**Hand-over: cart for moving machine frames between bays**

A machine works wants a battery rail transfer cart: a flat deck on rail wheels that carries loads from bay to bay under its own power. Trucks cross the track, so they want no cable or live rail in the floor. We expect 60 a year from this and similar customers.

- **Load:** 25 t, spread over the deck or on four feet, 200 x 200 mm and 61 kN each. Feet may stand anywhere in the middle 3.3 x 1.6 m. The load may sit 150 mm off centre lengthwise and 100 mm crosswise. Cranes set it down; allow 25% extra.
- **Deck:** long side across the track, at least 4.0 x 1.6 m, at most 700 mm above the rail, with nothing standing up under a load. Whole cart within 5.0 x 2.0 m.
- **Track (existing):** two P38 rails, head 68 mm, 3,100 mm between heads, standing 134 mm above the floor. Slope up to 0.5%. Limit 110 kN a wheel. Fittings beside the rails reach 100 mm above the floor.
- **Mass:** under 7.5 t, liftable off the track by crane.
- **Ratings:** 20 m/min, 3 kW of drive, 48 V, 4 h of travel a charge.
- **Charging:** on the cart, overnight (12 h), from a 230 V 16 A socket. Ventilation to EN 62485-3.
- **Control:** the operator walks alongside with a pendant or radio. Emergency stops at both rails. It must stop within 0.6 m, even if the electronics hang.
- **Surroundings:** dry halls, grinding dust.
- **Service:** a wheel or drive changed on site with hand tools and jacks.
- **Price:** 38,000 euros, so about 25,000 to build.

Our shop is a general steel fabricator: welding, sawing, sheet work, machining and paint, with foundry, forge, heat-treatment, plastics, rubber and electrical suppliers. Cutting tables take 2,500 x 1,250 mm; lathes swing 350 mm.

**Design reasoning**

## What 25 t does to wheels and deck

I carry 6.5 t for the cart itself, so 31.5 t or 309 kN rolls. Centred, each wheel has 77 kN. With the wheels 1,230 mm apart along the track and 3,144 mm across it, the permitted offsets raise the worst one to 61.3 x (1 + 200/1,230 + 300/3,144) + 15.9 = 93 kN.

Rolling resistance of 1.5% plus the 0.5% slope asks for 6.2 kN. The deck has a harsher case: one 61 kN foot on 200 x 200 mm, or 77 kN as the crane lets go.

## Choices that set the layout

| Question | Taken | Rejected, and why |
|---|---|---|
| Main frame | Two box girders across the track, 20 mm off the wheel centres | One central spine: half the payload at mid-beam bends each wheel beam with 122.5 x 1.23/4 = 38 kN m, and the spine fills the battery's place |
| Battery access | Hatch in the deck | Side drawer: girder undersides are 325 mm above the rail, so a 335 mm cell sliding under them would hang below the rail head |
| Cells | 24 gel lead-acid, 250 Ah | Lithium: dearer per kWh, and the mass limit leaves room for 504 kg of lead |
| Drive | A gear motor on each rail | One motor and a 3.1 m cross shaft: equal wheel speeds for nothing, but a 3,050 N m gear unit and a long shaft line on a welded frame |
| Wheel seats | Bolted bearing boxes on shims | Boring the finished frame: a large boring mill for a 4.5 m weldment, which the price aim rules out |

## Girders and deck

Each girder is 260 mm deep, with 280 x 40 flanges and two 15 mm webs; its section modulus is 2.22 million mm³. If the whole load stood at mid-span, the fuller girder would take 143 kN: 143 x 3.144/4 = 112 kN m, or 51 MPa. The 40 mm flats are therefore heavier than strength asks.

The deck is 15 mm plate. Outside the battery bay, cross members stand every 480 mm with a flat halfway between, leaving 180 mm clear, or 192 beside the wheel beams. There a clamped strip as wide as the foot sees 306 N/mm x 192²/12 / 7,500 mm³ = 125 MPa. I estimate 140 MPa at the worst spot, or 175 at set-down.

## A hatch that is also load deck

The feet may land over the battery, so the hatch has eight 30 x 50 ribs under 10 mm plate. Four steel bars pass the load to a 40 mm ledge. A sponge seal outside them carries none of the payload, and a drained gutter surrounds it. Estimated rib stress is 155 MPa.

Two eye bolts lift it, stored behind the far short face while flush plugs shut their holes. A ring folded into a blind well would always be at hand, but where the plate is cut away for it I estimate 220 MPa under a standing foot and 220 x 1.25 = 275 at set-down, above yield.

The cells charge with the hatch on. EN 62485-3 asks for 92 cm² of opening. Two ducts through the rear girder and 28 skirt slots give at least 380 cm².

## Four wheels true on a welded frame

Each wheel runs between two cast corner boxes. Each box has two legs at right angles, one M20 bolt in each. The seat plates bear the girders directly on the inboard side. A shim pack of 0 to 6 mm lies between each welded key and its groove. Steps of 0.1 mm over the 216 mm between boxes align a wheel within 0.5 in 1,000.

The treads are 400 mm across, with one inner flange and about 11 mm of play to the rail head. Spherical roller bearings 22218 tolerate the seats' remaining error. At the wheel's keyway the 100 mm axle sees 46.5 kN x 78 mm / 86,800 mm³ = 42 MPa from a centred vertical load; side thrust at the flange adds to that.

## Drive and brake torque

Each 1.5 kW motor gives 9.55 N m at 1,500 rpm. Through 94:1 at 85%, that is 763 N m at the wheel, or 1,526 at peak. With the load off centre, the busier rail carries 166 kN: 166 x 0.02 x 0.2 m = 664 N m. The gear unit is rated at 1,550 N m, so each controller's current limit is set at twice its motor's rated current, which gives that peak. An emergency stop loads it more, with 16 x 94/0.85 = 1,770 N m; its supplier must confirm that short-time load. He must also state the efficiency: above 86% the peak passes 1,550 N m too, and the current limit has to come down.

The hollow gear unit hangs on the axle. A torque arm with a 330 mm reach takes 1,770/0.33 = 5.4 kN at such a stop, besides part of the drive's weight, into a rubber bush. The bush bolts to a sliding nut, so it follows the shimmed wheel.

Spring brakes of 16 N m give 2 x 16 x 94/0.2 = 15 kN at the rails. Less the slope, that stops 31.5 t in 0.13 m. A relay worked directly by the run button drops within 1 s if the processor hangs, adding 0.33 m.

## Controls and cables

A sealed box under the rear girder opens from beside the cart. Motor, Hall and brake cables run through steel ducts, with slack at each drive. The 35 mm² battery cables pass through a connector behind the rear skirt; pulled, with the isolator off and the mains unplugged, it leaves the box dead. A 200 A fuse sits in the middle of the pack. One emergency stop stands at each rail.

## Materials and processes at 60 carts a year

| Pieces | Material | Process and what it asks |
|---|---|---|
| Deck, beam and cross webs, skirts | S235 | Plasma or laser; long plates split to fit the table |
| Girder flanges, plain girder webs | S235 flats | Sawn; no cutting of long strips |
| Seat plates, tray | S235 | Laser-cut and bent |
| Bearing boxes, covers (480 each a year) | Ductile iron | Sand-cast, machined; draft on the boxes |
| Wheels (240) | 42CrMo4 | Cast; the 440 mm flange exceeds the lathe, so milled, hardened, ground |
| Axles | 42CrMo4 | Turned from pretreated bar, seats ground |
| Control box | DC01 | Laser-cut, bent, welded, powder-coated |
| Gear units, motors, cells, bearings, switchgear | Bought | Standard interfaces |

## Build and service order

Girders and wheel beams are welded first, then joined by cross members, end pieces, skirts and deck. After painting, the complete wheel units go in from below and are shimmed. Motors, control box and tray follow. The cells go in from above, then the hatch.

Four bolts release a wheel unit on a jacked cart. A driven one also needs its motor and torque-bush bolt removed.

## Check against the brief

| Target | Verdict |
|---|---|
| Feet on deck and hatch | To be tested: estimates 175 and 194 MPa at set-down, against yields of 235 for the plate and 225 for the 30 mm ribs |
| Spread load | Met in the girders at mid-span: under 51 MPa, or 64 at set-down, against a yield of 225. The rear girder's webs at the two duct windows are still to be calculated; wheel seats to be tested |
| Wheel load 110 kN | 93 kN on true track; to be tested on site, as the frame has no springs; what rail height error uses up the 17 kN left must be worked out first. **Missed at set-down:** 112 kN with the load at its full offsets; set it down nearer the centre. Within 50 mm crosswise it is 76.6 x (1 + 100/1,230 + 300/3,144) + 15.9 = 106 kN, which leaves 4 kN for the off-centre battery and a cart heavier than 6.5 t: before release, the buyer must say whether the cranes can keep to that or the track bears 116 kN, 112 and the same 4, for a moment |
| Deck and overall size | Met: deck 4,500 x 1,800; 4,523 x 1,816 over the controls |
| Deck height, clear top | Met: 600 mm, eye bolts stored |
| Track and its fittings | Met: about 11 mm of play to each rail head; flanges 114 mm above the floor, seat plates 139 |
| Mass | Met at 6.5 t; weigh the first |
| Lifting | Met in the lugs: 103 MPa with a spreader beam, against a yield of 225. Slings bend round the skirt and the deck's edge, so each cart needs four cut-resistant sleeves to guard them there, which aren't in the model yet |
| 20 m/min, 3 kW, 48 V | Met: 1,500/94 x 0.4π = 20 m/min |
| Slope | Met: 664 of 763 N m |
| 4 h travel | To be tested: about 45 A on level track, 200 usable Ah, 4.4 h. **Missed at the full 72 A:** 200/72 = 2.8 h. The buyer must say whether the 4 h are meant at full power, which takes cells of 72 x 4/0.8 = 360 Ah, a tray to suit and a stronger charger, as 360 Ah/30 A is 12 h before the final stage |
| 12 h charge | To be tested: 250 Ah/30 A = 8.3 h plus the final stage |
| Ventilation | Met: 380 against 92 cm² |
| No supply in the floor; pendant or radio; two stops | Met: battery on board, a key selector for pendant or radio, one stop at each rail |
| Stop in 0.6 m | To be tested: 0.46 m calculated, before the brakes' own delay |
| Dust | Control box designed for IP54; to be tested. Motors, brakes and charger have no rating yet; their suppliers must give one |
| Site service | To be tested |
| Cost | Not costed: parts and labour must be added up against the 25,000 euros before release; lead cells, shimmed seats and standard drives serve it |

Other weak spots:

- Only matched motor speeds and the flanges resist skewing on this short wheelbase. The thrust at the flanges, and the speed difference they can bear, remain to be calculated before release.
- **Missed:** the model has no bumper or scanner, so the operator must watch the path. Before release, each long side needs a safety scanner that triggers the emergency stop; its range, its tolerance of grinding dust and its price have to be worked out.
- The wheel's bore chamfer leaves a 3 mm land on the axle collar and only 2 mm against the spacer, so the press fit matters.
- Deck plate outside the wheel beams spans up to 266 mm and is not meant for feet.

design.py (build123d, millimetres) builds the pieces and their assembly, and ends with product, the parts list, where each made piece names the folder of its shop programs. Its other words: bodies: what moves as one, the first standing still; joins: how the copies of a body hold; joints: a tree, each at 0 in the pose drawn; stops: copies that meet at the end of a range; couples: gears, screws, belts and cables; rolls: how it runs on the floor; cables: drawn only; order: each copy with the way it comes from, and how far; show: about six seconds of the product at work; along: threaded on before the wire is fixed; carries: the load of its use; yearly: how many are made in a year; spec: the ratings, loads, sizes and flows of such a product; drives: what moves each axis; tools: tool points with their payload. Part 1 of 4:

FILE: design.py
"""Battery rail transfer cart. It travels along x on the site's track: two P38 rails, gauge 3100."""

from functools import cache
from math import cos, radians, sin, tan

from build123d import *


SIDES = (-1, 1)
CORNERS = [(sx, sy) for sx in SIDES for sy in SIDES]  # sx = -1: the driven side; sy = -1: the near rail
ON_BASE = (Align.CENTER, Align.CENTER, Align.MIN)
HANGING = (Align.CENTER, Align.CENTER, Align.MAX)

TREAD_R, FLANGE_R, WHEEL_W, FLANGE_W = 200, 220, 120, 27
FLANK_ANGLE, ROOT_R, TIP_R, TREAD_EDGE, WHEEL_EDGE = 10, 10, 8, 4, 2
RIM_R, HUB_R, WEB_AT_HUB, WEB_AT_RIM, WHEEL_DRAFT, WHEEL_FILLET = 168, 85, 26, 60, 8, 12
WEB_HOLE_D, WEB_HOLE_R, WHEEL_CLOCK = 40, 130, 45
WHEEL_BORE = 100  # H7/s6
WHEEL_X, BEAM_Y = 615, 1572
RAIL_Z = FLANGE_R - TREAD_R
AXLE_Z = RAIL_Z + TREAD_R

# Deck, skirts and short faces
DECK_L, DECK_W, DECK_T, LIP = 4500, 1800, 15, 12
DECK_Z = RAIL_Z + 600
UNDER_Z = DECK_Z - DECK_T
SKIRT_T, FRAME_H, FACE_H, TAPER_L = 12, 260, 115, 493
FRAME_Z = UNDER_Z - FRAME_H
SKIRT_X = DECK_W / 2 - LIP - SKIRT_T
SKIRT_L = DECK_L / 2 - LIP
FACE_Y = SKIRT_L - SKIRT_T
EYE_Y, EYE_SHANK = 1055, 17

# Wheel beams
PLATE_T, WEB_T, FLAT_T = 12, 20, 40
BEAM_W, BEAM_BOX = 300, 226
BEAM_Z = RAIL_Z + 90
BEAM_H = UNDER_Z - FLAT_T - BEAM_Z - PLATE_T
INNER_Y, OUTER_Y = BEAM_Y - BEAM_BOX / 2, BEAM_Y + BEAM_BOX / 2
BEAM_LIP = (BEAM_W - BEAM_BOX) / 2
GUSSET_X, GUSSET_TOE, GUSSET_SNIPE, RIB_Z = 358, 32, 15, RAIL_Z + 202
TAIL_L, TAIL_FOOT, TAIL_H, TAIL_NOSE = 170, 88, 80, 14
WINDOW_W, WINDOW_H = 50, 38
WHEEL_SLOT_W, WHEEL_SLOT_L, NUT_TRAP, TRAP_L = 132, 105, 31, 16
OVERHANG = FACE_Y - OUTER_Y

# Box girders and what joins them
GIRDER_X, GIRDER_W, GIRDER_BOX, GIRDER_WEB = 595, 280, 250, 15
WEB_H = FRAME_H - 2 * FLAT_T
GIRDER_LIP = (GIRDER_W - GIRDER_BOX) / 2
BAY_X = GIRDER_X - GIRDER_W / 2
OUTRIGGER_L = SKIRT_X - GIRDER_X - GIRDER_BOX / 2
ROW_PITCH, CROSS_W, CROSS_T = 480, 60, 20
ROWS = [k * ROW_PITCH / 2 for k in (-5, -3, -1, 1, 3, 5)]
BAY_Y = LUG_Y = ROWS[4]
CROSS_ROWS = [y for y in ROWS if y != BAY_Y]
BAY_ROWS = {-1: ROWS[3], 1: ROWS[5]}  # the cross members at the battery bay's two ends
DECK_RIBS = [-k * ROW_PITCH for k in range(3)]  # a flat halves each bay of the fixed deck: one of the rated load's feet stresses the plate to 140 MPa at most
END_SLOPE, END_ROOT, END_RIB_Y, END_RIB_H = 12, 160, 1960, 150
SNIPE, MANHOLE_D, CABLE_HOLE_D = 20, 80, 19
LEDGE, HATCH_GAP, ROOT_GAP = 40, 4, 2
OPENING_W, OPENING_L = 2 * (BAY_X + LEDGE), 2 * ROW_PITCH - CROSS_W + 2 * LEDGE
SEAM_Y = BAY_Y + OPENING_L / 2

# The battery bay draws air round its tray, and breathes out at its top through two ducts across the rear girder and slots in the rear skirt.
# Its valve-regulated cells need 3.3 m3/h on charge, or 92 cm2 (EN 62485-3); the ducts have 430 cm2 and the slots 380
VENT_W, VENT_H, VENT_T, VENT_PLAY, VENT_LAND, VENT_DROP = 250, 100, 5, 1, 10, 20
VENTS = [BAY_Y + s * ROW_PITCH / 2 for s in SIDES]
VENT_Z = UNDER_Z - FLAT_T - VENT_DROP - VENT_H / 2
SLOT_W, SLOT_PITCH, SLOTS, SLOT_DROP = 14, 28, 14, 15

# Lifting lugs and the brackets of the beacons
LUG_X, LUG_Z, LUG_R, LUG_HOLE = 812, RAIL_Z + 288, 48, 25
LAMP_X, LAMP_Y, LAMP_D, LAMP_BASE, LAMP_H = 832, 1287, 80, 37, 130
LENS_DOME, LENS_RIBS, LENS_RIB_R = 28, 24, 1.5
BRACKET_W, BRACKET_T, LAMP_EARS = 130, 12, 104
BRACKET_L = SKIRT_X - GIRDER_X - GIRDER_W / 2

# Corner bearing boxes and their seats. Along an axle, sizes count from the wheel's middle.
BOX_FROM, BOX_W, BOSS_R, BOX_FACE, BOX_CORNER, BOX_DRAFT, BOX_FILLET = 72, 72, 104, 109, 70, 1.5, 15
LEG_L, LEG_BACK, BOLT_AT, BOLT_HOLE = 165, 77, 140, 22
BOLT_SEAT, SEAT_FROM, SEAT_FLOOR, SEAT_CUTTER = 80, 118, 14, 20
KEY_W, KEY_T, KEY_L, KEY_PLAY, GROOVE = 40, 10, 230, 0.8, 9  # the play takes up the welded keys' scatter
# A shim between each key and its groove is made up from 0 to 6 in steps of 0.1, until the four wheels stand level and parallel within 0.5 in 1000.
# The boxes' wide bolt holes let them move so far
SHIM_T, LEG_HOLE = 3, 25
SEAT_W, SEAT_L, SEAT_R = 84, 195, 35
SEAT_FACE = BOX_FACE - GROOVE + SHIM_T + KEY_T  # the seats' tops lie level with the girders' undersides, and bear them
SEAT_X = WHEEL_X - SEAT_FACE - PLATE_T
COVER_T, CROWN_R, CROWN_H, SCREW_R, SCREW_START = 16, 76, 4, 91, 15
SCREW_SINK, SINK_D, SCREW_DEPTH = 10, 17, 23
SPIGOT_BORE, SPIGOT_PLAY, COVER_RECESS, NIPPLE_R, NIPPLE_ANGLE, NIPPLE_THREAD = 146, 0.1, 8, 62, 45, 5.5

# Spherical roller bearings 22218, locknuts KMK 17, lip seals and axles
BEARING_BORE, BEARING_D, BEARING_W, FLOAT = 90, 160, 40, 3
BEARING_FROM = BOX_FROM + (BOX_W - BEARING_W) / 2
BEARING_TO = BEARING_FROM + BEARING_W
SHOULDER = (BOX_W - BEARING_W) / 2 - FLOAT
END_PLAY, RING_BORE, RING_PLAY = 0.4, 148, 0.6  # of the locating bearing and its two rings
SPIGOT_L = SHOULDER - END_PLAY
COLLAR_D, SEAL_D, SEAL_W, SEAL_LIP, SEAL_LIP_D = 110, 130, 12, 2, 120
LAND_D, LAND_SEAL_D, LAND_SEAL_W, LAND_HOLE = 70, 90, 10, 76
THREAD_D, THREAD_PITCH, RELIEF_D, RELIEF_W, NUT_D, NUT_W = 85, 2, 82, 4, 110, 19
WHEEL_FIT, BEARING_FIT, STUB_PLAY, SPACER_PLAY, SHORT, LEAD = 0.08, 0.024, 0.04, 0.1, 1, 1
AXLE_END = BEARING_TO + NUT_W + 1
STUB_D, STUB_END, STUB_THREAD = 60, 336, 45
WHEEL_KEY, STUB_KEY = (28, 16, 100, 10), (18, 11, 110, 7)  # DIN 6885: width, height, length, depth in the shaft
STUB_KEY_AT, KEY_CLEAR, KEYWAY_R = 268, 0.4, 0.6
WASHER_D, WASHER_T, WASHER_PILOT = 76, 10, 5

# Gear motors. Sizes count from the output's middle; x points to the motor.
DRIVE_Y = 1280
CASE_FRONT, CASE_FOOT, CASE_TOP, CASE_W, FOOT_W, FOOT_T = 135, 125, 103, 132, 160, 15
PAD_TOP, PAD_HOLE_Y, PAD_HOLE_Z, CASE_BOSS_R, CASE_BOSS_Y = -48, 63, -73, 94, 90
CASE_RIB, FOOT_RAIL = 30, 6
CAP_R, CAP_H, CAP_SCREW_R = 50, 38, 57
CASE_END, ROOM_W, PILOT_R, PILOT_Y, HOLLOW_Y, HOLLOW_D = 228, 88, 65, 94, 96, 80
RATIOS, PINION_X, PINION_Z, INPUT_Z = (5, 4, 4.7), 101, -12, 38
MOTOR_X, MOTOR_FLANGE, MOTOR_FLANGE_T, MOTOR_BOLT, MOTOR_L, BRAKE_L = 286, 150, 12, 61, 230, 80
TERMINAL_FROM, TERMINAL_L, TERMINAL_GLAND = 40, 80, 20
STUB_FROM = BEAM_Y - DRIVE_Y - HOLLOW_Y

# Torque arms. The bolt through the bush draws out under the motor, so wheel and gear unit come down as one
ARM_T, ARM_X, ARM_Z, ARM_EYE_R, ARM_PLAY = 19, 325, -58, 44, 0.2
ARM_BORE, ARM_BOLT_R, ARM_BOLTS = 2 * PILOT_R + ARM_PLAY, 80, 8
BUSH_BORE, BUSH_D, BUSH_W, BUSH_FIT, SLEEVE_D, BUSH_L = 16.4, 50, 40, 0.06, 34, 46
# The bush is clamped to a nut in the post's T-slot, once the wheel is shimmed. The nut slides 18 each way, where shims and welding ask for 6; the arm's swing takes the height.
POST_W, POST_T, POST_L = 70, 50, 50
TEE_NECK, TEE_LIP, TEE_W, TEE_H = 18, 20, 30, 12  # T-slot DIN 650, 18
TEE_NUT, TEE_TONGUE, TEE_HEAD = 28, 17.7, 10  # DIN 508, M16 x 18
LOCK_WASHERS = {12: (13, 19.5, 2.5), 16: (17, 25.4, 3.4), 20: (21.4, 30.7, 3.4)}  # DIN 25201: bore, outside, thickness

# Battery: 24 maintenance-free traction cells in a tray. They charge with the hatch on, which comes off only to change a cell
CELL_L, CELL_W, CELL_H, POST_H, POST_X = 212, 140, 335, 20, 70
COLUMNS, LINES = 4, 6
LINK_T, LINK_HOLE, CUP_D, CUP_BORE, CUP_H, POLE_THREAD = 3, 11, 32, 24, 14, 20
PACKER_T, PACKER_H, MIDDLE_PACKERS = 4, 323, 3  # the tray has 2 of play for each cell, which packers fill once the cells are in
MIDDLE_GAP = MIDDLE_PACKERS * PACKER_T
TRAY_T, TRAY_R, TRAY_DEPTH, TRAY_END, TRAY_EDGE, DRAIN_D = 8, 12, 160, 130, 545, 20
TRAY_X, TRAY_Y = COLUMNS * CELL_L / 2 + PACKER_T + TRAY_R, (LINES * CELL_W + MIDDLE_GAP) / 2 + TRAY_R
TRAY_BOLT_X, TRAY_BOLTS = 520, [BAY_Y + k * 340 for k in (-1, 0, 1)]
TRAY_SLOT = (20, 14)  # the tray hangs from both girders, so its slots take up the welded frame's tolerance
TRAY_WASHER = (13, 25.4, 3.4)  # DIN 25201 M12, the wide form for slots: bore, outside, thickness
CELL_Z = FRAME_Z - TRAY_DEPTH + TRAY_T
LINK_Z = CELL_Z + CELL_H
PACK_X = (COLUMNS - 1) / 2 * CELL_L + POST_X  # the outermost posts; the pack's two ends are those toward +x in its first and last line
PACK_HOLES = [(x, LINK_Z + CUP_H / 2) for x in (PACK_X, PACK_X + 45)]  # x and z where plus and minus leave the bay
PAD_L, PAD_H, PAD_UP, PAD_TIP, PAD_LEAD = 800, 90, 60, 3, 25  # rubber on the tray's walls, with a lead-in for the cells

# The battery's connector, DIN 43589 160 A, hangs just behind the rear skirt and is pulled from beside the cart. Its cables lie in cleats on the tray
COUPLER_X, COUPLER_Y, COUPLER_W, COUPLER_H, POLE_PITCH = 810, 950, 83, 39, 34
FIXED_L, FREE_L, NOSE_L, COUPLER_WALL, COUPLER_SCREW_AT, HANDLE_H = 110, 85, 40, 4, 70, 45
COUPLER_SCREWS = [(s * (COUPLER_W / 2 - 8), -COUPLER_SCREW_AT) for s in SIDES]
PACK_CABLE_D, CLEAT_YS, CLEAT_Z, CLEAT_PITCH, CLEAT_W, CLEAT_H, CLEAT_FOOT, CLEAT_LANE, CLEAT_EARS = 13, (430, 690, 1000), 266, 20, 16, 22, 5, 12, 96
CLEAT_LANES = [(1.5 - k) * CLEAT_PITCH for k in range(4)]  # from the top: plus from the pack, plus to the box, minus from the pack, minus to the box

# The hatch is part of the load deck: its ribs bear one of the rated load's four feet, 61 kN on 200 x 200, at 155 MPa, and four steel bars pass that to the ledge.
# It is lifted level by two eye bolts. They are kept behind the far short face, and flush plugs shut their holes
# Across the ledge, from the bay outward: 15 under the bar, the seal from 16 to 26, then a drained gutter with room for a fillet of 10.5 at the deck's edge
BEARER_W, BEARER_T, BEARER_L, BEARER_LAP = 20, 5, 870, 15
LINER_W, LINER_T, LINER_FROM, HATCH_CORNER, HATCH_BEVEL = 10, 7, 16, 4, 6
GUTTER_X, GUTTER_W, GUTTER_DEPTH, GUTTER_REACH = 390, 16, 8, 32
BAY_W, BAY_L = OPENING_W - 2 * LEDGE, OPENING_L - 2 * LEDGE
HATCH_W, HATCH_L, HATCH_T = OPENING_W - 2 * HATCH_GAP, OPENING_L - 2 * HATCH_GAP, DECK_T - BEARER_T
HATCH_EYES = [(0, s * (EYE_Y - BAY_Y)) for s in SIDES]
HATCH_RIB_W, HATCH_RIB_H, HATCH_RIB_LEAD, HATCH_RIB_PITCH, HATCH_RIBS = 30, 50, 15, 110, 8
HATCH_RIB_L = BAY_W - 2 * (BEARER_W - BEARER_LAP)  # from bar to bar

# Sealed control box under the rear girder, IP54. Its own axes: u along y, v up, w out toward +x.
CAB_X, CAB_W, CAB_H, CAB_D, CAB_T, CAB_R, CAB_FLANGE, CAB_DROP = 570, 1200, 200, 155, 2, 2, 20, 24
RIM_T, GASKET_T, GASKET_SQUEEZE, DOOR_T, DOOR_CORNER, DOOR_SCREW_OUT = 5, 5, 1.5, 3, 6, 11
DOOR_W = CAB_D + RIM_T + GASKET_T - GASKET_SQUEEZE
DOOR_SCREWS = [(k * CAB_W / 10, sv * (CAB_H / 2 + DOOR_SCREW_OUT)) for k in range(-5, 6, 2) for sv in SIDES] + [(su * (CAB_W / 2 + DOOR_SCREW_OUT), 0) for su in SIDES]
EAR, EAR_T, EAR_L, EAR_BOLTS, CAB_MID = 40, 4, 120, (35, 115), 75
EAR_BOLT_U = CAB_W / 2 + 23
PANEL_W, PANEL_H, PANEL_T, PANEL_GAP, PANEL_HOLE = 1130, 184, 5, 12, 30
PANEL_SCREWS = [(su * 553, sv * 78) for su, sv in CORNERS]
PANEL_TOP = PANEL_GAP + PANEL_T
GLAND_D, GLAND_L, END_GLANDS, BACK_GLAND_U, BACK_GLANDS = 25, 28, (0, 45, -45), 195, (55, 0, -55)
MOUNT_D, AERIAL_AT = 22, (260, 65)  # IEC 60947-5-1 panel mounting
KEY_BOSS_D, KEY_HOLE_D, KEY_SEAL_WALL = 36, 42, 3.5  # the isolator's boss squeezes its seal by 0.5 all round
# Units on the mounting panel: middle (u, v), base (length, width), screw spacing (along u, along v)
UNITS = {
    "Controller": ((450, 0), (180, 130), (164, 114)),
    "Fuse holder": ((65, 55), (110, 44), (96, 0)),
    "Branch fuses": ((125, 0), (80, 50), (66, 0)),
    "Isolator": ((-57, 55), (90, 68), (74, 54)),
    "Contactor": ((-181, 55), (116, 60), (100, 0)),
    "Precharge resistor": ((-290, 76), (80, 26), (66, 0)),
    "Safety relay": ((-270, -72), (122, 32), (108, 0)),
    "Minus bar": ((77, -55), (84, 36), (70, 0)),
    "Receiver": ((320, 0), (50, 104), (0, 92)),
    "Converter": ((255, 0), (60, 116), (0, 104)),
}
STUD_W, STUD_L, STUD_D, STUD_HEAD = 40, 16, 8, 7.5  # the tapped power studs' seats above the panel, and their screws
BAR_W, BAR_PITCH, BAR_HOLE = 20, 60, 9  # copper bars from fuse to isolator to contactor, 2.4 A/mm2 at the peak
STUD_COVER_D, STUD_COVER_H, STUD_COVER_HOLE, SHRINK_T, SHRINK_GRIP = 25, 11, 7, 0.8, 0.1  # every stud has a cap, and the bars a sleeve between the caps
BOARD_AT, BOARD, BOARD_T, BOARD_GAP = (-100, -40), (200, 100), 1.6, 10
BOARD_HOLES = [(k * 46, sv * 30) for k in range(-2, 3) for sv in SIDES]
PLUG_V, PLUG_H = 42, 10
PLUGS = {  # the board's sockets: u along its upper (1) or lower (-1) edge
    "supply": (-86, 1), "contactor": (-69, 1), "near brake": (-54, 1), "far brake": (-41, 1), "near beacon": (-28, 1), "far beacon": (-17, 1),
    "charger": (-2, 1), "stop station": (15, 1), "radio": (62, 1),
    "safety relay": (-70, -1), "near controller": (-38, -1), "far controller": (-16, -1), "station": (62, -1),
}

# The operator's station in the far short face, clear of the track and 530 above the rail. Its own axes: u along -x, v up, w out toward +y.
STATION_Z = UNDER_Z - FACE_H / 2
STATION_PLATE, STATION_WINDOW, STATION_COVER, COVER_WALL = (350, 100), (300, 76), (290, 70, 80), 3
STATION_SCREWS, STATION_BOSSES = [(su * 164, sv * 35) for su, sv in CORNERS], [(su * 138, sv * 28) for su, sv in CORNERS]
STATION_ITEMS = {"Stop button": 105, "Charge gauge": 35, "Selector": -35, "Pendant socket": -105}
STATION_GLAND_U, SPARE_EYE_U, BOSS_THREAD = -70, 310, 12
# Pendant and radio handset lie in a trough below it
CRADLE_L, CRADLE_W, CRADLE_H, CRADLE_LIP, CRADLE_T, CRADLE_R = 530, 90, 240, 40, 4, 4
PENDANT, PENDANT_X, HANDSET, HANDSET_X = (240, 64, 56), 50, (150, 56, 40), -170
# The stop station for the near side of the track stands through the end of the rear skirt
STOP_Y, STOP_BOX, STOP_HOLE_D, STOP_SCREW_U = 2080, (80, 72, 56), 44, 31
BEAM_HOLES = [(-STATION_GLAND_U, 430), (SKIRT_X - STOP_BOX[2] / 2, 520)]  # x and z where the two stations' cables cross the wheel beams

# Charger with its mains inlet and earth, cable ducts and conduits
SHELF_W, CHARGER, CHARGER_SCREWS = 200, (300, 180, 85), [(sx * 138, sy * 70) for sx, sy in CORNERS]
DUCT_W, DUCT_H, DUCT_T, DUCT_L, SIDE_DUCT_Y, CROSS_DUCT_X = 60, 40, 3, 320, 940, 160
CROSS_DUCT_Y = ROWS[-1] + (CROSS_W + DUCT_W) / 2
CONDUIT_W, CONDUIT_T, CONDUIT_L, CONDUIT_Y, BUSH_GRIP = 20, 3, 260, 1130, 0.1
INLET_Y, INLET_BACK, INLET_DROP, MAINS_X, EARTH_AT, EARTH_REACH = -940, 50, 60, 400, (215, 50), 22


def polar(r, angle):
    return r * cos(radians(angle)), r * sin(radians(angle))


def outline(points, rounds=()):
    """A polygon; rounds: (corner, radius) for each corner that is rounded."""
    with BuildSketch() as sketch:
        Polygon(*points, align=None)
        for corner, radius in rounds:
            fillet(sketch.vertices().sort_by_distance((*corner, 0))[0], radius)
    return sketch.sketch


def section(points, rounds=()):
    """An outline of (radius, height) points, stood up to be revolved about z."""
    return Plane.XZ * outline(points, rounds)


def folded(points, t, r):
    """The section of a sheet t thick, folded along this middle line with inside radius r."""
    with BuildSketch() as sketch:
        with BuildLine():
            FilletPolyline(*points, radius=r + t / 2)
        trace(line_width=t)
    return sketch.sketch


def both_halves(points):
    return points + [(-x, y) for x, y in reversed(points)]


def flat(length, width, t):
    """A rectangle of plate or a length of flat bar, its top at z = 0."""
    with BuildPart() as part:
        with BuildSketch():
            Rectangle(length, width)
        extrude(amount=-t)
    return part.part


def ring(bore, outside, width, edge=0.0):
    with BuildPart() as part:
        with BuildSketch():
            Circle(outside / 2)
            Circle(bore / 2, mode=Mode.SUBTRACT)
        extrude(amount=width)
        if edge:
            chamfer(part.edges().filter_by(GeomType.CIRCLE), edge)
    return part.part


# ---------------------------------------------------------------- deck and skin


@cache
def make_deck_end():
    """The deck is four sheets, butt-welded and ground flush"""
    return flat(DECK_W, DECK_L / 2 - SEAM_Y, DECK_T)


@cache
def make_deck_middle():
    return flat(DECK_W, SEAM_Y, DECK_T)


@cache
def make_deck_surround():
    with BuildPart() as part:
        with BuildSketch():
            Rectangle(DECK_W, SEAM_Y)
            with Locations((0, BAY_Y - SEAM_Y / 2)):
                Rectangle(OPENING_W, OPENING_L, mode=Mode.SUBTRACT)  # battery opening
        extrude(amount=-DECK_T)
    return part.part


@cache
def make_hatch():
    """Its bevelled lower edges clear the weld round the opening, wherever it lies in its gap"""
    with BuildPart() as part:
        with BuildSketch():
            Rectangle(HATCH_W, HATCH_L)
        extrude(amount=-HATCH_T)
        chamfer(part.faces().sort_by(Axis.Z)[0].edges(), HATCH_BEVEL)
        with BuildSketch():
            RectangleRounded(HATCH_W, HATCH_L, HATCH_CORNER)
        extrude(amount=-HATCH_T, mode=Mode.INTERSECT)
        with Locations(HATCH_EYES):
            Hole(10 / 2)  # M10, for the eye bolts
    return part.part


@cache
def make_hatch_rib():
    """Its slanted ends lead the hatch into the opening"""
    lean = HATCH_RIB_H * tan(radians(HATCH_RIB_LEAD))
    with BuildPart() as part:
        extrude(section(both_halves([(HATCH_RIB_L / 2 - lean, -HATCH_RIB_H), (HATCH_RIB_L / 2, 0)])), HATCH_RIB_W / 2, both=True)
    return part.part


@cache
def make_hatch_bearer():
    """Welded to the plate and the ribs along its inner side only, so that its underside and the seal's land stay flat"""
    return flat(BEARER_L, BEARER_W, BEARER_T)


@cache
def make_hatch_liner():
    """A closed rim of soft EPDM sponge that bears no load. It takes 1.1 of the hatch's 1.6 kN to squeeze it by 2, down to the bars; a foot lifts the rim by 0.5"""
    with BuildPart() as part:
        with BuildSketch():
            RectangleRounded(BAY_W + 2 * (LINER_FROM + LINER_W), BAY_L + 2 * (LINER_FROM + LINER_W), 2 * LINER_W)
            RectangleRounded(BAY_W + 2 * LINER_FROM, BAY_L + 2 * LINER_FROM, LINER_W, mode=Mode.SUBTRACT)
        extrude(amount=-LINER_T)
    return part.part


def skirt_outline():
    """Half a skirt: the two are butt-welded in the middle"""
    return outline([(0, 0), (0, -FRAME_H), (SKIRT_L - TAPER_L, -FRAME_H), (SKIRT_L, -FACE_H), (SKIRT_L, 0)])


@cache
def make_skirt():
    with BuildPart() as part:
        extrude(skirt_outline(), SKIRT_T / 2, both=True)
    return part.part


@cache
def make_vent_skirt():
    with BuildPart() as part:
        with BuildSketch():
            add(skirt_outline())
            with Locations([(y, -SLOT_DROP - VENT_H / 2) for y in VENTS]):
                with GridLocations(SLOT_PITCH, 0, SLOTS, 1):
                    SlotOverall(VENT_H, SLOT_W, rotation=90, mode=Mode.SUBTRACT)
        extrude(amount=SKIRT_T / 2, both=True)
    return part.part


STOP_SCREWS = [(s * STOP_SCREW_U, 0) for s in SIDES]
STOP_HOLES = [(STOP_Y + u, STATION_Z - UNDER_Z) for u, _ in STOP_SCREWS]


@cache
def make_stop_skirt():
    with BuildPart() as part:
        with BuildSketch():
            add(skirt_outline())
            with Locations((STOP_Y, STATION_Z - UNDER_Z)):
                Circle(STOP_HOLE_D / 2, mode=Mode.SUBTRACT)
            with Locations(STOP_HOLES):
                Circle(5.5 / 2, mode=Mode.SUBTRACT)
        extrude(amount=SKIRT_T / 2, both=True)
    return part.part


@cache
def make_short_face():
    return flat(2 * SKIRT_X, FACE_H, SKIRT_T)


@cache
def make_station_face():
    with BuildPart() as part:
        add(make_short_face())
        with BuildSketch():
            RectangleRounded(*STATION_WINDOW, 6)
        extrude(amount=-SKIRT_T, mode=Mode.SUBTRACT)
        with Locations(STATION_SCREWS):
            Hole(5 / 2)  # M5
        with Locations([(s * SPARE_EYE_U, 0) for s in SIDES]):
            Hole(10 / 2)  # M10, keep the hatch's eye bolts
    return part.part


# ---------------------------------------------------------------- wheel beams


@cache
def make_beam_top():
    return flat(2 * SKIRT_X, BEAM_W, FLAT_T)


BEAM_WEB_HOLES = [(x, z - UNDER_Z + FLAT_T) for x, z in BEAM_HOLES]


@cache
def make_beam_web():
    step = UNDER_Z - FLAT_T - (AXLE_Z + SEAT_FACE + PLATE_T)
    half = [(SEAT_X, -BEAM_H), (SEAT_X, -step), (SKIRT_X, -step), (SKIRT_X, 0)]
    with BuildPart() as part:
        with BuildSketch():
            add(outline(both_halves(half), [((s * SEAT_X, -step), SEAT_R + PLATE_T) for s in SIDES]))
            with Locations([(s * (WHEEL_X + BOLT_AT), -step) for s in SIDES]):
                RectangleRounded(NUT_TRAP, 2 * WINDOW_H, 6, mode=Mode.SUBTRACT)  # traps the upper M20 nut by its flats
            with Locations(BEAM_WEB_HOLES):
                Circle(CABLE_HOLE_D / 2, mode=Mode.SUBTRACT)
        extrude(amount=WEB_T / 2, both=True)
    return part.part


@cache
def make_beam_bottom():
    with BuildPart() as part:
        with BuildSketch():
            Rectangle(2 * SEAT_X, BEAM_W)
            with Locations([(s * SEAT_X, 0) for s in SIDES]):
                RectangleRounded(2 * WHEEL_SLOT_L, WHEEL_SLOT_W, 12, mode=Mode.SUBTRACT)
        extrude(amount=PLATE_T)
    return part.part


def diaphragm(width, height):
    """Its sniped corners pass the long welds and vent the box."""
    with BuildPart() as part:
        with BuildSketch() as sketch:
            Rectangle(width, height, align=(Align.CENTER, Align.MAX))
            chamfer(sketch.vertices(), SNIPE)
            with Locations((0, -height / 2)):
                Circle(MANHOLE_D / 2, mode=Mode.SUBTRACT)
        extrude(amount=WEB_T / 2, both=True)
    return part.part


@cache
def make_beam_diaphragm():
    return diaphragm(BEAM_BOX - 2 * WEB_T, BEAM_H)


@cache
def make_seat_plate():
    """The bent seat of one bearing box, drawn about the axle."""
    middle = SEAT_FACE + PLATE_T / 2
    with BuildPart() as part:
        extrude(folded([(middle, -SEAT_L), (middle, middle), (-SEAT_L, middle)], PLATE_T, SEAT_R), SEAT_W / 2, both=True)
        with Locations(Location((middle, -BOLT_AT, 0), (0, 90, 0)), Location((-BOLT_AT, middle, 0), (90, 0, 0))):
            Cylinder(BOLT_HOLE / 2, PLATE_T, mode=Mode.SUBTRACT)
    return part.part


def key_strip(t):
    with BuildPart() as part:
        with BuildSketch():
            with Locations((LEG_L - KEY_L / 2, 0)):
                Rectangle(KEY_L, KEY_W)
            with Locations((BOLT_AT, 0)):
                Circle(BOLT_HOLE / 2, mode=Mode.SUBTRACT)
        extrude(amount=t)
    return part.part


@cache
def make_seat_key():
    return key_strip(KEY_T)


@cache
def make_seat_shim():
    """Leaves of 0.3 to 3 are cut to this outline; the pack is drawn as one leaf of its middle thickness"""
    return key_strip(SHIM_T)


@cache
def make_seat_rib():
    return flat(SEAT_X - GUSSET_X - PLATE_T / 2, BEAM_LIP, PLATE_T)


@cache
def make_tail():
    """At the seat plate its window narrows to a slot that traps the lower M20 nut by both flats; it is tacked on over a nut bolted in place"""
    upper = AXLE_Z - BOLT_AT - BEAM_Z + NUT_TRAP / 2
    window = [(0, upper), (-WINDOW_H, upper), (-WINDOW_H, upper - WINDOW_W), (-TRAP_L, upper - WINDOW_W), (-TRAP_L, upper - NUT_TRAP), (0, upper - NUT_TRAP)]
    with BuildPart() as part:
        with BuildSketch():
            Polygon((0, 0), (-TAIL_L, 0), (-TAIL_L, -TAIL_NOSE), (-TAIL_FOOT, -TAIL_H), (0, -TAIL_H), align=None)
            add(outline(window, [(corner, 6) for corner in window[1:4]]), mode=Mode.SUBTRACT)
        extrude(amount=PLATE_T / 2, both=True)
    return part.part


@cache
def make_gusset():
    """Its snipes pass the beam's welds, and it has a fitting gap at the top flange"""
    foot, notch, gap = FLAT_T + BEAM_H, BEAM_LIP + ROOT_GAP, FLAT_T + ROOT_GAP
    with BuildPart() as part:
        extrude(outline([(0, -FLAT_T - SNIPE), (0, GUSSET_SNIPE - foot), (GUSSET_SNIPE, -foot), (GUSSET_TOE, -foot), (OVERHANG, -FACE_H), (OVERHANG, 0),
                         (notch, 0), (notch, -gap), (SNIPE - ROOT_GAP, -gap)]), PLATE_T / 2, both=True)
    return part.part


# ---------------------------------------------------------------- girders and cross members


@cache
def make_girder_top():
    return flat(2 * BEAM_Y - BEAM_W, GIRDER_W, FLAT_T)


GIRDER_TAPS = [(y, TRAY_BOLT_X - GIRDER_X, 12) for y in TRAY_BOLTS] + [(s * EAR_BOLT_U, CAB_X + w - GIRDER_X, 10) for s in SIDES for w in EAR_BOLTS]


@cache
def make_girder_bottom():
    with BuildPart() as part:
        with BuildSketch():
            Rectangle(2 * INNER_Y, GIRDER_W)
            for along_girder, across_girder, thread in GIRDER_TAPS:  # for the tray and the control box; spare ones vent the girder
                with Locations((along_girder, across_girder)):
                    Circle(thread / 2, mode=Mode.SUBTRACT)
        extrude(amount=FLAT_T / 2, both=True)
    return part.part


@cache
def make_girder_web():
    return flat(2 * INNER_Y, WEB_H, GIRDER_WEB)


@cache
def make_half_web():
    """The rear girder's webs are butt-welded over its middle diaphragm, so that their far halves fit the cutting table"""
    return flat(INNER_Y, WEB_H, GIRDER_WEB)


@cache
def make_vent_web():
    with BuildPart() as part:
        add(make_half_web())
        with BuildSketch():
            with Locations([(y - INNER_Y / 2, VENT_Z + VENT_PLAY / 2 - UNDER_Z + FRAME_H / 2) for y in VENTS]):  # the duct lies on the window's lower edge
                RectangleRounded(VENT_W + VENT_PLAY, VENT_H + VENT_PLAY, 2 * VENT_T)
        extrude(amount=-GIRDER_WEB, mode=Mode.SUBTRACT)
    return part.part


@cache
def make_vent_duct():
    """Welded all round in both webs, so that no gas gets into the girder."""
    return box_section(VENT_W, VENT_H, VENT_T, GIRDER_BOX + 2 * VENT_LAND)


@cache
def make_girder_diaphragm():
    return diaphragm(GIRDER_BOX - 2 * GIRDER_WEB, WEB_H)


@cache
def make_end_top():
    return flat(OVERHANG - BEAM_LIP, GIRDER_W, FLAT_T)


@cache
def make_end_web():
    tip = END_ROOT - OVERHANG * tan(radians(END_SLOPE))
    with BuildPart() as part:
        extrude(outline([(SNIPE, 0), (0, -SNIPE), (0, -END_ROOT), (OVERHANG, -tip), (OVERHANG, 0)]), WEB_T / 2, both=True)
    return part.part


END_BOTTOM_L = OVERHANG / cos(radians(END_SLOPE))


@cache
def make_end_bottom():
    """A sloping flange; its ends are sawn to stand upright."""
    lean = WEB_T * tan(radians(END_SLOPE))
    with BuildPart() as part:
        extrude(section([(0, 0), (-lean, -WEB_T), (END_BOTTOM_L - lean, -WEB_T), (END_BOTTOM_L, 0)]), GIRDER_W / 2, both=True)
    return part.part


@cache
def make_end_rib():
    return flat(2 * GUSSET_X - PLATE_T, END_RIB_H, WEB_T)


@cache
def make_cross_web():
    """Its sniped ends pass the girders' welds, and go in between their flanges with 5 to spare above and below."""
    with BuildPart() as part:
        with BuildSketch() as sketch:
            Rectangle(2 * GIRDER_X - GIRDER_BOX, WEB_H)
            chamfer(sketch.vertices(), SNIPE)
        extrude(amount=-CROSS_T)
    return part.part


PACK_WEB_HOLES = [(x, z - UNDER_Z + FRAME_H / 2) for x, z in PACK_HOLES]


@cache
def make_pack_web():
    """The battery's cables leave through two tight grommets, which keep its gas from the next bay."""
    with BuildPart() as part:
        add(make_cross_web())
        with Locations(PACK_WEB_HOLES):
            Hole(CABLE_HOLE_D / 2)
    return part.part


@cache
def make_cross_flange():
    return flat(2 * BAY_X, CROSS_W, FLAT_T)


@cache
def make_gutter_flange():
    """The top flange at each end of the battery bay. A channel drains the hatch's gutter under the deck, out of the bay."""
    with BuildPart() as part:
        add(make_cross_flange())
        with BuildSketch():
            with Locations((GUTTER_X, CROSS_W / 2)):
                SlotOverall(2 * GUTTER_REACH, GUTTER_W, rotation=90)
        extrude(amount=-GUTTER_DEPTH, mode=Mode.SUBTRACT)
    return part.part


def outrigger_outline():
    """Its sniped tongue passes the girder's welds, and goes in between the flanges with 5 to spare above and below."""
    notch, tip = GIRDER_LIP + ROOT_GAP, FLAT_T + SNIPE
    return outline([(0, -tip), (0, tip - FRAME_H), (notch, tip - notch - FRAME_H), (notch, -FRAME_H),
                    (OUTRIGGER_L, -FRAME_H), (OUTRIGGER_L, 0), (notch, 0), (notch, notch - tip)])


@cache
def make_outrigger():
    with BuildPart() as part:
        extrude(outrigger_outline(), WEB_T / 2, both=True)
    return part.part


LUG_EYE = (LUG_X - GIRDER_X - GIRDER_BOX / 2, LUG_Z - UNDER_Z)


@cache
def make_lifting_lug():
    """An outrigger whose eye hangs below the skirt."""
    with BuildPart() as part:
        with BuildSketch():
            add(outrigger_outline())
            with Locations(LUG_EYE):
                Circle(LUG_R)
                Rectangle(2 * LUG_R, FRAME_Z - LUG_Z, align=(Align.CENTER, Align.MIN))
                Circle(LUG_HOLE / 2, mode=Mode.SUBTRACT)
        extrude(amount=WEB_T / 2, both=True)
    return part.part


LAMP_HOLES = [(LAMP_X - SKIRT_X + BRACKET_L / 2, s * LAMP_EARS / 2) for s in SIDES]


def tapped_plate(length, width, t, holes, thread):
    with BuildPart() as part:
        with BuildSketch():
            Rectangle(length, width)
            with Locations(holes):
                Circle(thread / 2, mode=Mode.SUBTRACT)
        extrude(amount=t)
    return part.part


@cache
def make_lamp_bracket():
    return tapped_plate(BRACKET_L, BRACKET_W, BRACKET_T, LAMP_HOLES, 5)


COUPLER_HOLES = [(COUPLER_X - SKIRT_X + BRACKET_L / 2 + x, 0) for x, _ in COUPLER_SCREWS]


@cache
def make_connector_bracket():
    return tapped_plate(BRACKET_L, BRACKET_W, BRACKET_T, COUPLER_HOLES, 6)


@cache
def make_charger_shelf():
    return tapped_plate(2 * BAY_X, SHELF_W, PLATE_T, CHARGER_SCREWS + [EARTH_AT], 8)


def box_section(width, height, wall, length):
    with BuildPart() as part:
        with BuildSketch(Plane.YZ):
            RectangleRounded(width, height, 2 * wall)
            RectangleRounded(width - 2 * wall, height - 2 * wall, wall, mode=Mode.SUBTRACT)
        extrude(amount=length / 2, both=True)
    return part.part


@cache
def make_duct():
    return box_section(DUCT_W, DUCT_H, DUCT_T, DUCT_L)


@cache
def make_conduit():
    return box_section(CONDUIT_W, CONDUIT_W, CONDUIT_T, CONDUIT_L)


# ---------------------------------------------------------------- wheel units


def wheel_section(stock=0.0):
    """Half a wheel; stock is what the casting has on every machined face."""
    w = WHEEL_W / 2 + stock
    lean = lambda z: (WHEEL_W / 2 - z) * tan(radians(WHEEL_DRAFT))
    root = FLANGE_W - WHEEL_W / 2
    tip = root - (FLANGE_R - TREAD_R) * tan(radians(FLANK_ANGLE))
    bore = WHEEL_BORE / 2 - stock
    dish = [[(HUB_R + lean(z), s * z) for z in (w, WEB_AT_HUB / 2)] + [(RIM_R - lean(z), s * z) for z in (WEB_AT_RIM / 2, w)] for s in SIDES]
    rounds = [(corner, WHEEL_FILLET) for side in dish for corner in side[1:3]]
    if stock:
        rim = [(FLANGE_R + stock, -w), (FLANGE_R + stock + 1, tip + stock), (TREAD_R + stock + 2, root + stock), (TREAD_R + stock, w)]
        return section([(bore, -w), *dish[0], *rim, *dish[1][::-1], (bore, w)], rounds + [(rim[2], ROOT_R)])
    rim = [(FLANGE_R - WHEEL_EDGE, -w), (FLANGE_R, WHEEL_EDGE - w), (FLANGE_R, tip), (TREAD_R, root), (TREAD_R, w - TREAD_EDGE), (TREAD_R - TREAD_EDGE, w)]
    hub = [(bore + WHEEL_EDGE, w), (bore, w - WHEEL_EDGE), (bore, WHEEL_EDGE - w), (bore + WHEEL_EDGE, -w)]
    return section([*dish[0], *rim, *dish[1][::-1], *hub], rounds + [(rim[2], TIP_R), (rim[3], ROOT_R)])


WHEEL_KEYWAY = WHEEL_BORE / 2 - WHEEL_KEY[3] + WHEEL_KEY[1] + KEY_CLEAR


@cache
def make_wheel():
    with BuildPart() as part:
        revolve(wheel_section(), Axis.Z)
        with PolarLocations(WEB_HOLE_R, 2):
            Cylinder(WEB_HOLE_D / 2, WHEEL_W, mode=Mode.SUBTRACT)
        with BuildSketch():  # the keyway's round corners keep the hub from cracking in the quench
            RectangleRounded(WHEEL_KEYWAY, WHEEL_KEY[0], KEYWAY_R, align=(Align.MIN, Align.CENTER))
        extrude(amount=WHEEL_W / 2, both=True, mode=Mode.SUBTRACT)
    return part.part


def axle_steps(driven):
    """(diameter, from, to) of each step, from the inboard end outward."""
    seat, neck = BEARING_TO - SHORT, BEARING_TO - SHORT + RELIEF_W
    stub = [(STUB_D - STUB_PLAY, -STUB_END, -STUB_FROM), (LAND_D, -STUB_FROM, -AXLE_END)] if driven else []
    return stub + [
        (THREAD_D, -AXLE_END, -neck), (RELIEF_D, -neck, -seat), (BEARING_BORE + BEARING_FIT, -seat, -BEARING_FROM),
        (COLLAR_D, -BEARING_FROM, -WHEEL_W / 2), (WHEEL_BORE + WHEEL_FIT, -WHEEL_W / 2, WHEEL_W / 2 - SHORT),
        (BEARING_BORE + BEARING_FIT, WHEEL_W / 2 - SHORT, seat), (RELIEF_D, seat, neck), (THREAD_D, neck, AXLE_END)]


def axle_profile(driven):
    """(radius, z) along the axle, with a lead-in on the outer end of every step."""
    points = []
    for d, z0, z1 in axle_steps(driven):
        first = [(d / 2 - LEAD, z0), (d / 2, z0 + LEAD)] if z0 < -WHEEL_W / 2 and d != RELIEF_D else [(d / 2, z0)]
        last = [(d / 2, z1 - LEAD), (d / 2 - LEAD, z1)] if z1 > 0 and d != RELIEF_D else [(d / 2, z1)]
        points += first + last
    return points


def axle(driven):
    profile = axle_profile(driven)
    keys = [(WHEEL_KEY, WHEEL_BORE, 0)] + [(STUB_KEY, STUB_D, -STUB_KEY_AT)] * driven
    with BuildPart() as part:
        revolve(section([(0, profile[0][1]), *profile, (0, AXLE_END)]), Axis.Z)
        for (width, height, length, depth), d, z in keys:
            with BuildSketch(Plane.YZ.offset(d / 2 - depth)):
                with Locations((0, z)):
                    SlotOverall(length, width, rotation=90)
            extrude(amount=height, mode=Mode.SUBTRACT)
        if driven:
            with Locations((0, 0, -STUB_END)):
                Cylinder(20 / 2, STUB_THREAD, align=ON_BASE, mode=Mode.SUBTRACT)  # M20, holds the gear unit on
    return part.part


@cache
def make_drive_axle():
    return axle(True)


@cache
def make_idle_axle():
    return axle(False)


SPACER_BORE = BEARING_BORE + SPACER_PLAY
SPACER_STEPS = [(COLLAR_D, BEARING_FROM - WHEEL_W / 2)]

WASHER_STEPS = [(WASHER_D, WASHER_T), (STUB_D - SPACER_PLAY, WASHER_T + WASHER_PILOT)]  # its pilot centres it in the hollow shaft


def stepped_profile(steps):
    """(radius, z) up the outside of a ring with these (diameter, top) steps."""
    points, z = [(steps[0][0] / 2 - LEAD, 0)], LEAD
    for d, top in steps:
        points += [(d / 2, z), (d / 2, top - LEAD), (d / 2 - LEAD, top)]
        z = top
    return points


def stepped_ring(bore, steps):
    r, top = bore / 2, steps[-1][1]
    with BuildPart() as part:
        revolve(section([*stepped_profile(steps), (r + LEAD, top), (r, top - LEAD), (r, LEAD), (r + LEAD, 0)]), Axis.Z)
    return part.part


@cache
def make_spacer():
    return stepped_ring(SPACER_BORE, SPACER_STEPS)


@cache
def make_end_washer():
    return stepped_ring(BOLT_HOLE, WASHER_STEPS)


@cache
def make_locating_ring():
    return ring(RING_BORE, BEARING_D - RING_PLAY, FLOAT)


def box_outline():
    """A bearing box at its parting line: a boss with two legs at right angles."""
    with BuildSketch() as sketch:
        Polygon((LEG_BACK, -LEG_L), (BOX_FACE, -LEG_L), (BOX_FACE, BOX_CORNER), (BOX_CORNER, BOX_FACE),
                (-LEG_L, BOX_FACE), (-LEG_L, LEG_BACK), (0, LEG_BACK), (LEG_BACK, 0), align=None)
        Circle(BOSS_R)
        for crotch in ((LEG_BACK, -LEG_BACK, 0), (-LEG_BACK, LEG_BACK, 0)):
            fillet(sketch.vertices().sort_by_distance(crotch)[0], BOX_FILLET)
        fillet([v for v in sketch.vertices() if min(v.X, v.Y) < 1 - LEG_L or min(v.X, v.Y) > BOX_CORNER - 1], 4)
    return sketch.sketch


BOX_BORE = [(SEAL_LIP_D / 2, 0), (SEAL_LIP_D / 2, SEAL_LIP), (SEAL_D / 2, SEAL_LIP), (SEAL_D / 2, SHOULDER - LEAD), (SEAL_D / 2 + LEAD, SHOULDER),
            (BEARING_D / 2, SHOULDER), (BEARING_D / 2, BOX_W - LEAD), (BEARING_D / 2 + LEAD, BOX_W)]
LEGS = [Plane((0, 0, BOX_W / 2), x_dir=(0, -1, 0), z_dir=(1, 0, 0)), Plane((0, 0, BOX_W / 2), x_dir=(-1, 0, 0), z_dir=(0, 1, 0))]
COVER_SCREWS = [polar(SCREW_R, SCREW_START + 60 * k) for k in range(6)]


@cache
def make_bearing_box():
    with BuildPart() as part:
        extrude(Plane.XY.offset(BOX_W / 2) * box_outline(), BOX_W / 2, both=True, taper=BOX_DRAFT)
        revolve(section([(0, 0), *BOX_BORE, (0, BOX_W)]), Axis.Z, mode=Mode.SUBTRACT)
        with BuildSketch(Plane.XY.offset(SEAT_FLOOR)):  # milled seats for the bolts' washers
            with Locations((BOLT_SEAT - SEAT_CUTTER / 2, -LEG_L)):
                SlotCenterToCenter(2 * (LEG_L - SEAT_FROM), SEAT_CUTTER, rotation=90)
            with Locations((-LEG_L, BOLT_SEAT - SEAT_CUTTER / 2)):
                SlotCenterToCenter(2 * (LEG_L - SEAT_FROM), SEAT_CUTTER)
        extrude(amount=BOX_W, mode=Mode.SUBTRACT)
        for leg in LEGS:
            with BuildSketch(leg.offset(BOX_FACE - GROOVE)):  # the groove that takes the shim and the seat key
                Rectangle(3 * LEG_L, KEY_W + KEY_PLAY)
            extrude(amount=KEY_T, mode=Mode.SUBTRACT)
            with BuildSketch(leg.offset(LEG_BACK)):
                with Locations((BOLT_AT, 0)):
                    Circle(LEG_HOLE / 2)
            extrude(amount=BOX_FACE - LEG_BACK, mode=Mode.SUBTRACT)
        with Locations([(x, y, BOX_W) for x, y in COVER_SCREWS]):
            Hole(10 / 2, SCREW_DEPTH)  # M10
    return part.part


COVER_TOP = COVER_T + CROWN_H
COVER_BACK = [(SPIGOT_BORE / 2 - 1, COVER_RECESS), (SPIGOT_BORE / 2, -SPIGOT_L), ((BEARING_D - SPIGOT_PLAY) / 2 - LEAD, -SPIGOT_L),
              ((BEARING_D - SPIGOT_PLAY) / 2, LEAD - SPIGOT_L), ((BEARING_D - SPIGOT_PLAY) / 2, 0), (BOSS_R, 0)]
COVER_FRONT = [(BOSS_R, COVER_T - 2), (BOSS_R - 2, COVER_T), (CROWN_R + CROWN_H, COVER_T), (CROWN_R, COVER_TOP)]
COVER_SEAL_SEAT = [(LAND_SEAL_D / 2 + LEAD, COVER_TOP), (LAND_SEAL_D / 2, COVER_TOP - LEAD), (LAND_SEAL_D / 2, COVER_TOP - LAND_SEAL_W),
                   (LAND_HOLE / 2, COVER_TOP - LAND_SEAL_W), (LAND_HOLE / 2, COVER_RECESS)]


def cover(middle):
    with BuildPart() as part:
        revolve(section(COVER_BACK + COVER_FRONT + middle, [(COVER_BACK[0], 4)]), Axis.Z)  # the recess stays as cast
        with Locations([(x, y, COVER_T) for x, y in COVER_SCREWS]):
            CounterBoreHole(11 / 2, SINK_D / 2, SCREW_SINK, COVER_T)
        with Locations((*polar(NIPPLE_R, NIPPLE_ANGLE), COVER_TOP)):
            Hole(8 / 2, COVER_TOP - COVER_RECESS)  # M8 x 1, for the grease nipple
    return part.part


@cache
def make_blind_cover():
    return cover([(0, COVER_TOP), (0, COVER_RECESS)])


@cache
def make_through_cover():
    return cover(COVER_SEAL_SEAT)


ARM_TAPS = [polar(ARM_BOLT_R, (k + 0.5) * 360 / ARM_BOLTS) for k in range(ARM_BOLTS)]


@cache
def make_torque_arm():
    with BuildPart() as part:
        with BuildSketch():
            Polygon(*arm_flanks(), align=None)
            Circle(CASE_BOSS_R)
            with Locations((ARM_X, ARM_Z)):
                Circle(ARM_EYE_R)
            Circle(ARM_BORE / 2, mode=Mode.SUBTRACT)
            with Locations(ARM_TAPS):
                Circle(13 / 2, mode=Mode.SUBTRACT)
        extrude(amount=ARM_T / 2, both=True)
        chamfer(part.edges().filter_by(GeomType.CIRCLE).filter_by(lambda edge: abs(2 * edge.radius - ARM_BORE) < 0.01), LEAD / 2)
        with Locations((ARM_X, ARM_Z, ARM_T / 2)):
            CounterSinkHole(BUSH_D / 2, BUSH_D / 2 + LEAD, counter_sink_angle=90)
    return part.part


def arm_flanks():
    """Where the torque arm's two straight sides touch its ring and its eye."""
    reach = Vector(ARM_X, ARM_Z)
    along_arm, lean = reach.normalized(), (CASE_BOSS_R - ARM_EYE_R) / reach.length
    low, high = (along_arm * lean + along_arm.rotate(Axis.Z, s * 90) * (1 - lean**2) ** 0.5 for s in SIDES)
    return low * CASE_BOSS_R, reach + low * ARM_EYE_R, reach + high * ARM_EYE_R, high * CASE_BOSS_R


@cache
def make_torque_post():
    """Welded on by its back. The slot's face is left bare."""
    with BuildPart() as part:
        Box(POST_W, POST_T, POST_L, align=ON_BASE)
        with Locations((0, 0, POST_L)):
            Box(POST_W, TEE_NECK, TEE_LIP, align=HANGING, mode=Mode.SUBTRACT)
        with Locations((0, 0, POST_L - TEE_LIP)):
            Box(POST_W, TEE_W, TEE_H, align=HANGING, mode=Mode.SUBTRACT)
    return part.part


# ---------------------------------------------------------------- battery and control box

TRAY_DRAINS = [((i - 1) * CELL_L, (j - 2) * CELL_W) for i in range(COLUMNS - 1) for j in range(LINES - 1)]
CLEAT_SCREWS = [(0, s * CLEAT_EARS / 2) for s in SIDES]
CLEAT_TAPS = [(TRAY_X + TRAY_T, y - BAY_Y, CLEAT_Z + up - FRAME_Z + TRAY_DEPTH) for y in CLEAT_YS for _, up in CLEAT_SCREWS]


@cache
def make_tray():
    x, y, floor, top = TRAY_X + TRAY_T / 2, TRAY_Y + TRAY_T / 2, TRAY_T / 2, TRAY_DEPTH - TRAY_T / 2
    with BuildPart() as part:
        extrude(Plane.XZ * folded(both_halves([(TRAY_EDGE, top), (x, top), (x, floor)]), TRAY_T, TRAY_R), TRAY_Y - TRAY_R, both=True)
        extrude(Plane.YZ * folded(both_halves([(y, TRAY_END), (y, floor)]), TRAY_T, TRAY_R), TRAY_X - TRAY_R, both=True)
        with Locations(TRAY_DRAINS):
            Hole(DRAIN_D / 2)
        with BuildSketch(Plane.XY.offset(TRAY_DEPTH)):
            with Locations([(s * TRAY_BOLT_X, bolt - BAY_Y) for s in SIDES for bolt in TRAY_BOLTS]):
                SlotOverall(*TRAY_SLOT)
        extrude(amount=-TRAY_T, mode=Mode.SUBTRACT)
        with Locations([Location(at, (0, 90, 0)) for at in CLEAT_TAPS]):
            Hole(5 / 2, TRAY_T)  # M5
    return part.part


PAD_SECTION = [(0, -PAD_H / 2), (0, PAD_H / 2), (PAD_TIP, PAD_H / 2), (TRAY_R, PAD_H / 2 - PAD_LEAD), (TRAY_R, -PAD_H / 2)]  # off the wall, and up


@cache
def make_tray_pad():
    with BuildPart() as part:
        extrude(Plane.YZ * outline([(up, -off) for off, up in PAD_SECTION]), PAD_L / 2, both=True)
    return part.part


@cache
def make_packer():
    """Slid down last; one is left out for each 4 that a row of cells is over size."""
    return flat(PAD_L, PACKER_H, PACKER_T)


@cache
def make_bus_bar():
    with BuildPart() as part:
        with BuildSketch():
            SlotCenterToCenter(BAR_PITCH, BAR_W)
            with GridLocations(BAR_PITCH, 0, 2, 1):
                Circle(BAR_HOLE / 2, mode=Mode.SUBTRACT)
        extrude(amount=LINK_T)
    return part.part


STANDOFF_HOLE, SMALL_STANDOFF_HOLE, GLAND_HOLE, MOUNT_HOLE = 8.7, 4.2, GLAND_D + 0.4, MOUNT_D + 0.4


@cache
def make_control_box():
    """Its back, roof and floor. The two ends and the door's rim are welded on with unbroken seams."""
    with BuildPart() as part:
        extrude(Plane.YZ * folded(both_halves([((CAB_H - CAB_T) / 2, CAB_D), ((CAB_H - CAB_T) / 2, CAB_T / 2)]), CAB_T, CAB_R), CAB_W / 2, both=True)
        with Locations(PANEL_SCREWS):
            Hole(STANDOFF_HOLE / 2)
        with Locations([(BACK_GLAND_U, gland) for gland in BACK_GLANDS]):
            Hole(GLAND_HOLE / 2)
    return part.part


@cache
def make_box_end():
    corners = both_halves([(CAB_H / 2 - CAB_T, CAB_D), (CAB_H / 2 - CAB_T, CAB_T)])
    with BuildPart() as part:
        with BuildSketch():
            add(outline(corners, [(corner, CAB_R) for corner in corners[1:3]]))
            with Locations([(gland, CAB_MID) for gland in END_GLANDS]):
                Circle(GLAND_HOLE / 2, mode=Mode.SUBTRACT)
        extrude(amount=CAB_T / 2, both=True)
    return part.part


@cache
def make_box_ear():
    with BuildPart() as part:
        extrude(outline([(0, 0), (EAR, 0), (EAR, EAR_T), (EAR_T, EAR_T), (EAR_T, EAR), (0, EAR)]), EAR_L / 2, both=True)
        with Locations([Location((EAR_BOLT_U - CAB_W / 2, 0, w - CAB_MID), (90, 0, 0)) for w in EAR_BOLTS]):
            Hole(11 / 2)
    return part.part


def door_sheet(t, screw_hole, opening):
    with BuildPart() as part:
        with BuildSketch():
            RectangleRounded(CAB_W + 2 * CAB_FLANGE, CAB_H + 2 * CAB_FLANGE, DOOR_CORNER)
            if opening:
                RectangleRounded(CAB_W - 2 * CAB_T, CAB_H - 2 * CAB_T, CAB_R, mode=Mode.SUBTRACT)
            with Locations(DOOR_SCREWS):
                Circle(screw_hole / 2, mode=Mode.SUBTRACT)
        extrude(amount=t)
    return part.part


@cache
def make_door_rim():
    return door_sheet(RIM_T, 6, True)  # M6, outside the box's walls


@cache
def make_door_gasket():
    """Closed-cell EPDM sponge, which the door squeezes by 30%."""
    return door_sheet(GASKET_T, 7, True)


@cache
def make_door():
    with BuildPart() as part:
        add(door_sheet(DOOR_T, 6.6, False))
        with Locations(AERIAL_AT):
            Hole(MOUNT_HOLE / 2)
        with Locations(UNITS["Isolator"][0]):
            Hole(KEY_HOLE_D / 2)
    return part.part


@cache
def make_station_plate():
    with BuildPart() as part:
        with BuildSketch():
            RectangleRounded(*STATION_PLATE, DOOR_CORNER)
            with Locations(STATION_SCREWS + STATION_BOSSES):
                Circle(5.5 / 2, mode=Mode.SUBTRACT)
            with Locations([(u, 0) for u in STATION_ITEMS.values()]):
                Circle(MOUNT_HOLE / 2, mode=Mode.SUBTRACT)
        extrude(amount=DOOR_T)
    return part.part


@cache
def make_cradle():
    """A trough with a lip on each side, hung from the deck by its two ends. It drains at its corners."""
    x, y, floor, corner = (CRADLE_L - CRADLE_T) / 2, (CRADLE_W - CRADLE_T) / 2, CRADLE_T / 2, CRADLE_T + CRADLE_R
    with BuildPart() as part:
        extrude(Plane.XZ * folded(both_halves([(x, CRADLE_H), (x, floor)]), CRADLE_T, CRADLE_R), CRADLE_W / 2 - corner, both=True)
        extrude(Plane.YZ * folded(both_halves([(y, CRADLE_LIP), (y, floor)]), CRADLE_T, CRADLE_R), CRADLE_L / 2 - corner, both=True)
    return part.part


def unit_screws(unit):
    """Where a unit's screws stand about its middle."""
    along_u, along_v = UNITS[unit][2]
    return sorted({(su * along_u / 2, sv * along_v / 2) for su, sv in CORNERS})


UNIT_SPOTS = [("Controller", (-UNITS["Controller"][0][0], 0))] + [(unit, middle) for unit, (middle, _, _) in UNITS.items()]
UNIT_SCREWS = [(u + du, v + dv) for unit, (u, v) in UNIT_SPOTS for du, dv in unit_screws(unit)]
BOARD_POSTS = [(BOARD_AT[0] + u, BOARD_AT[1] + v) for u, v in BOARD_HOLES]


@cache
def make_mounting_panel():
    with BuildPart() as part:
        with BuildSketch():
            RectangleRounded(PANEL_W, PANEL_H, 5)
            for holes, d in ((PANEL_SCREWS, 6.6), (UNIT_SCREWS, 5), (BOARD_POSTS, SMALL_STANDOFF_HOLE), ([(BACK_GLAND_U, v) for v in BACK_GLANDS], PANEL_HOLE)):
                with Locations(holes):
                    Circle(d / 2, mode=Mode.SUBTRACT)
        extrude(amount=PANEL_T)
    return part.part


@cache
def make_control_board():
    with BuildPart() as part:
        with BuildSketch():
            Rectangle(*BOARD)
            with Locations(BOARD_HOLES):
                Circle(3.2 / 2, mode=Mode.SUBTRACT)
        extrude(amount=BOARD_T)
    return part.part


# ---------------------------------------------------------------- bought: fasteners, bearings, seals

HEXAGONS = {10: (16, 6.4), 12: (18, 7.5), 16: (24, 10), 20: (30, 12.5)}  # ISO 4017: across flats, head
SOCKETS = {3: (5.5, 2.5), 5: (8.5, 4), 6: (10, 5), 8: (13, 6), 10: (16, 8), 12: (18, 10)}  # ISO 4762: head, key
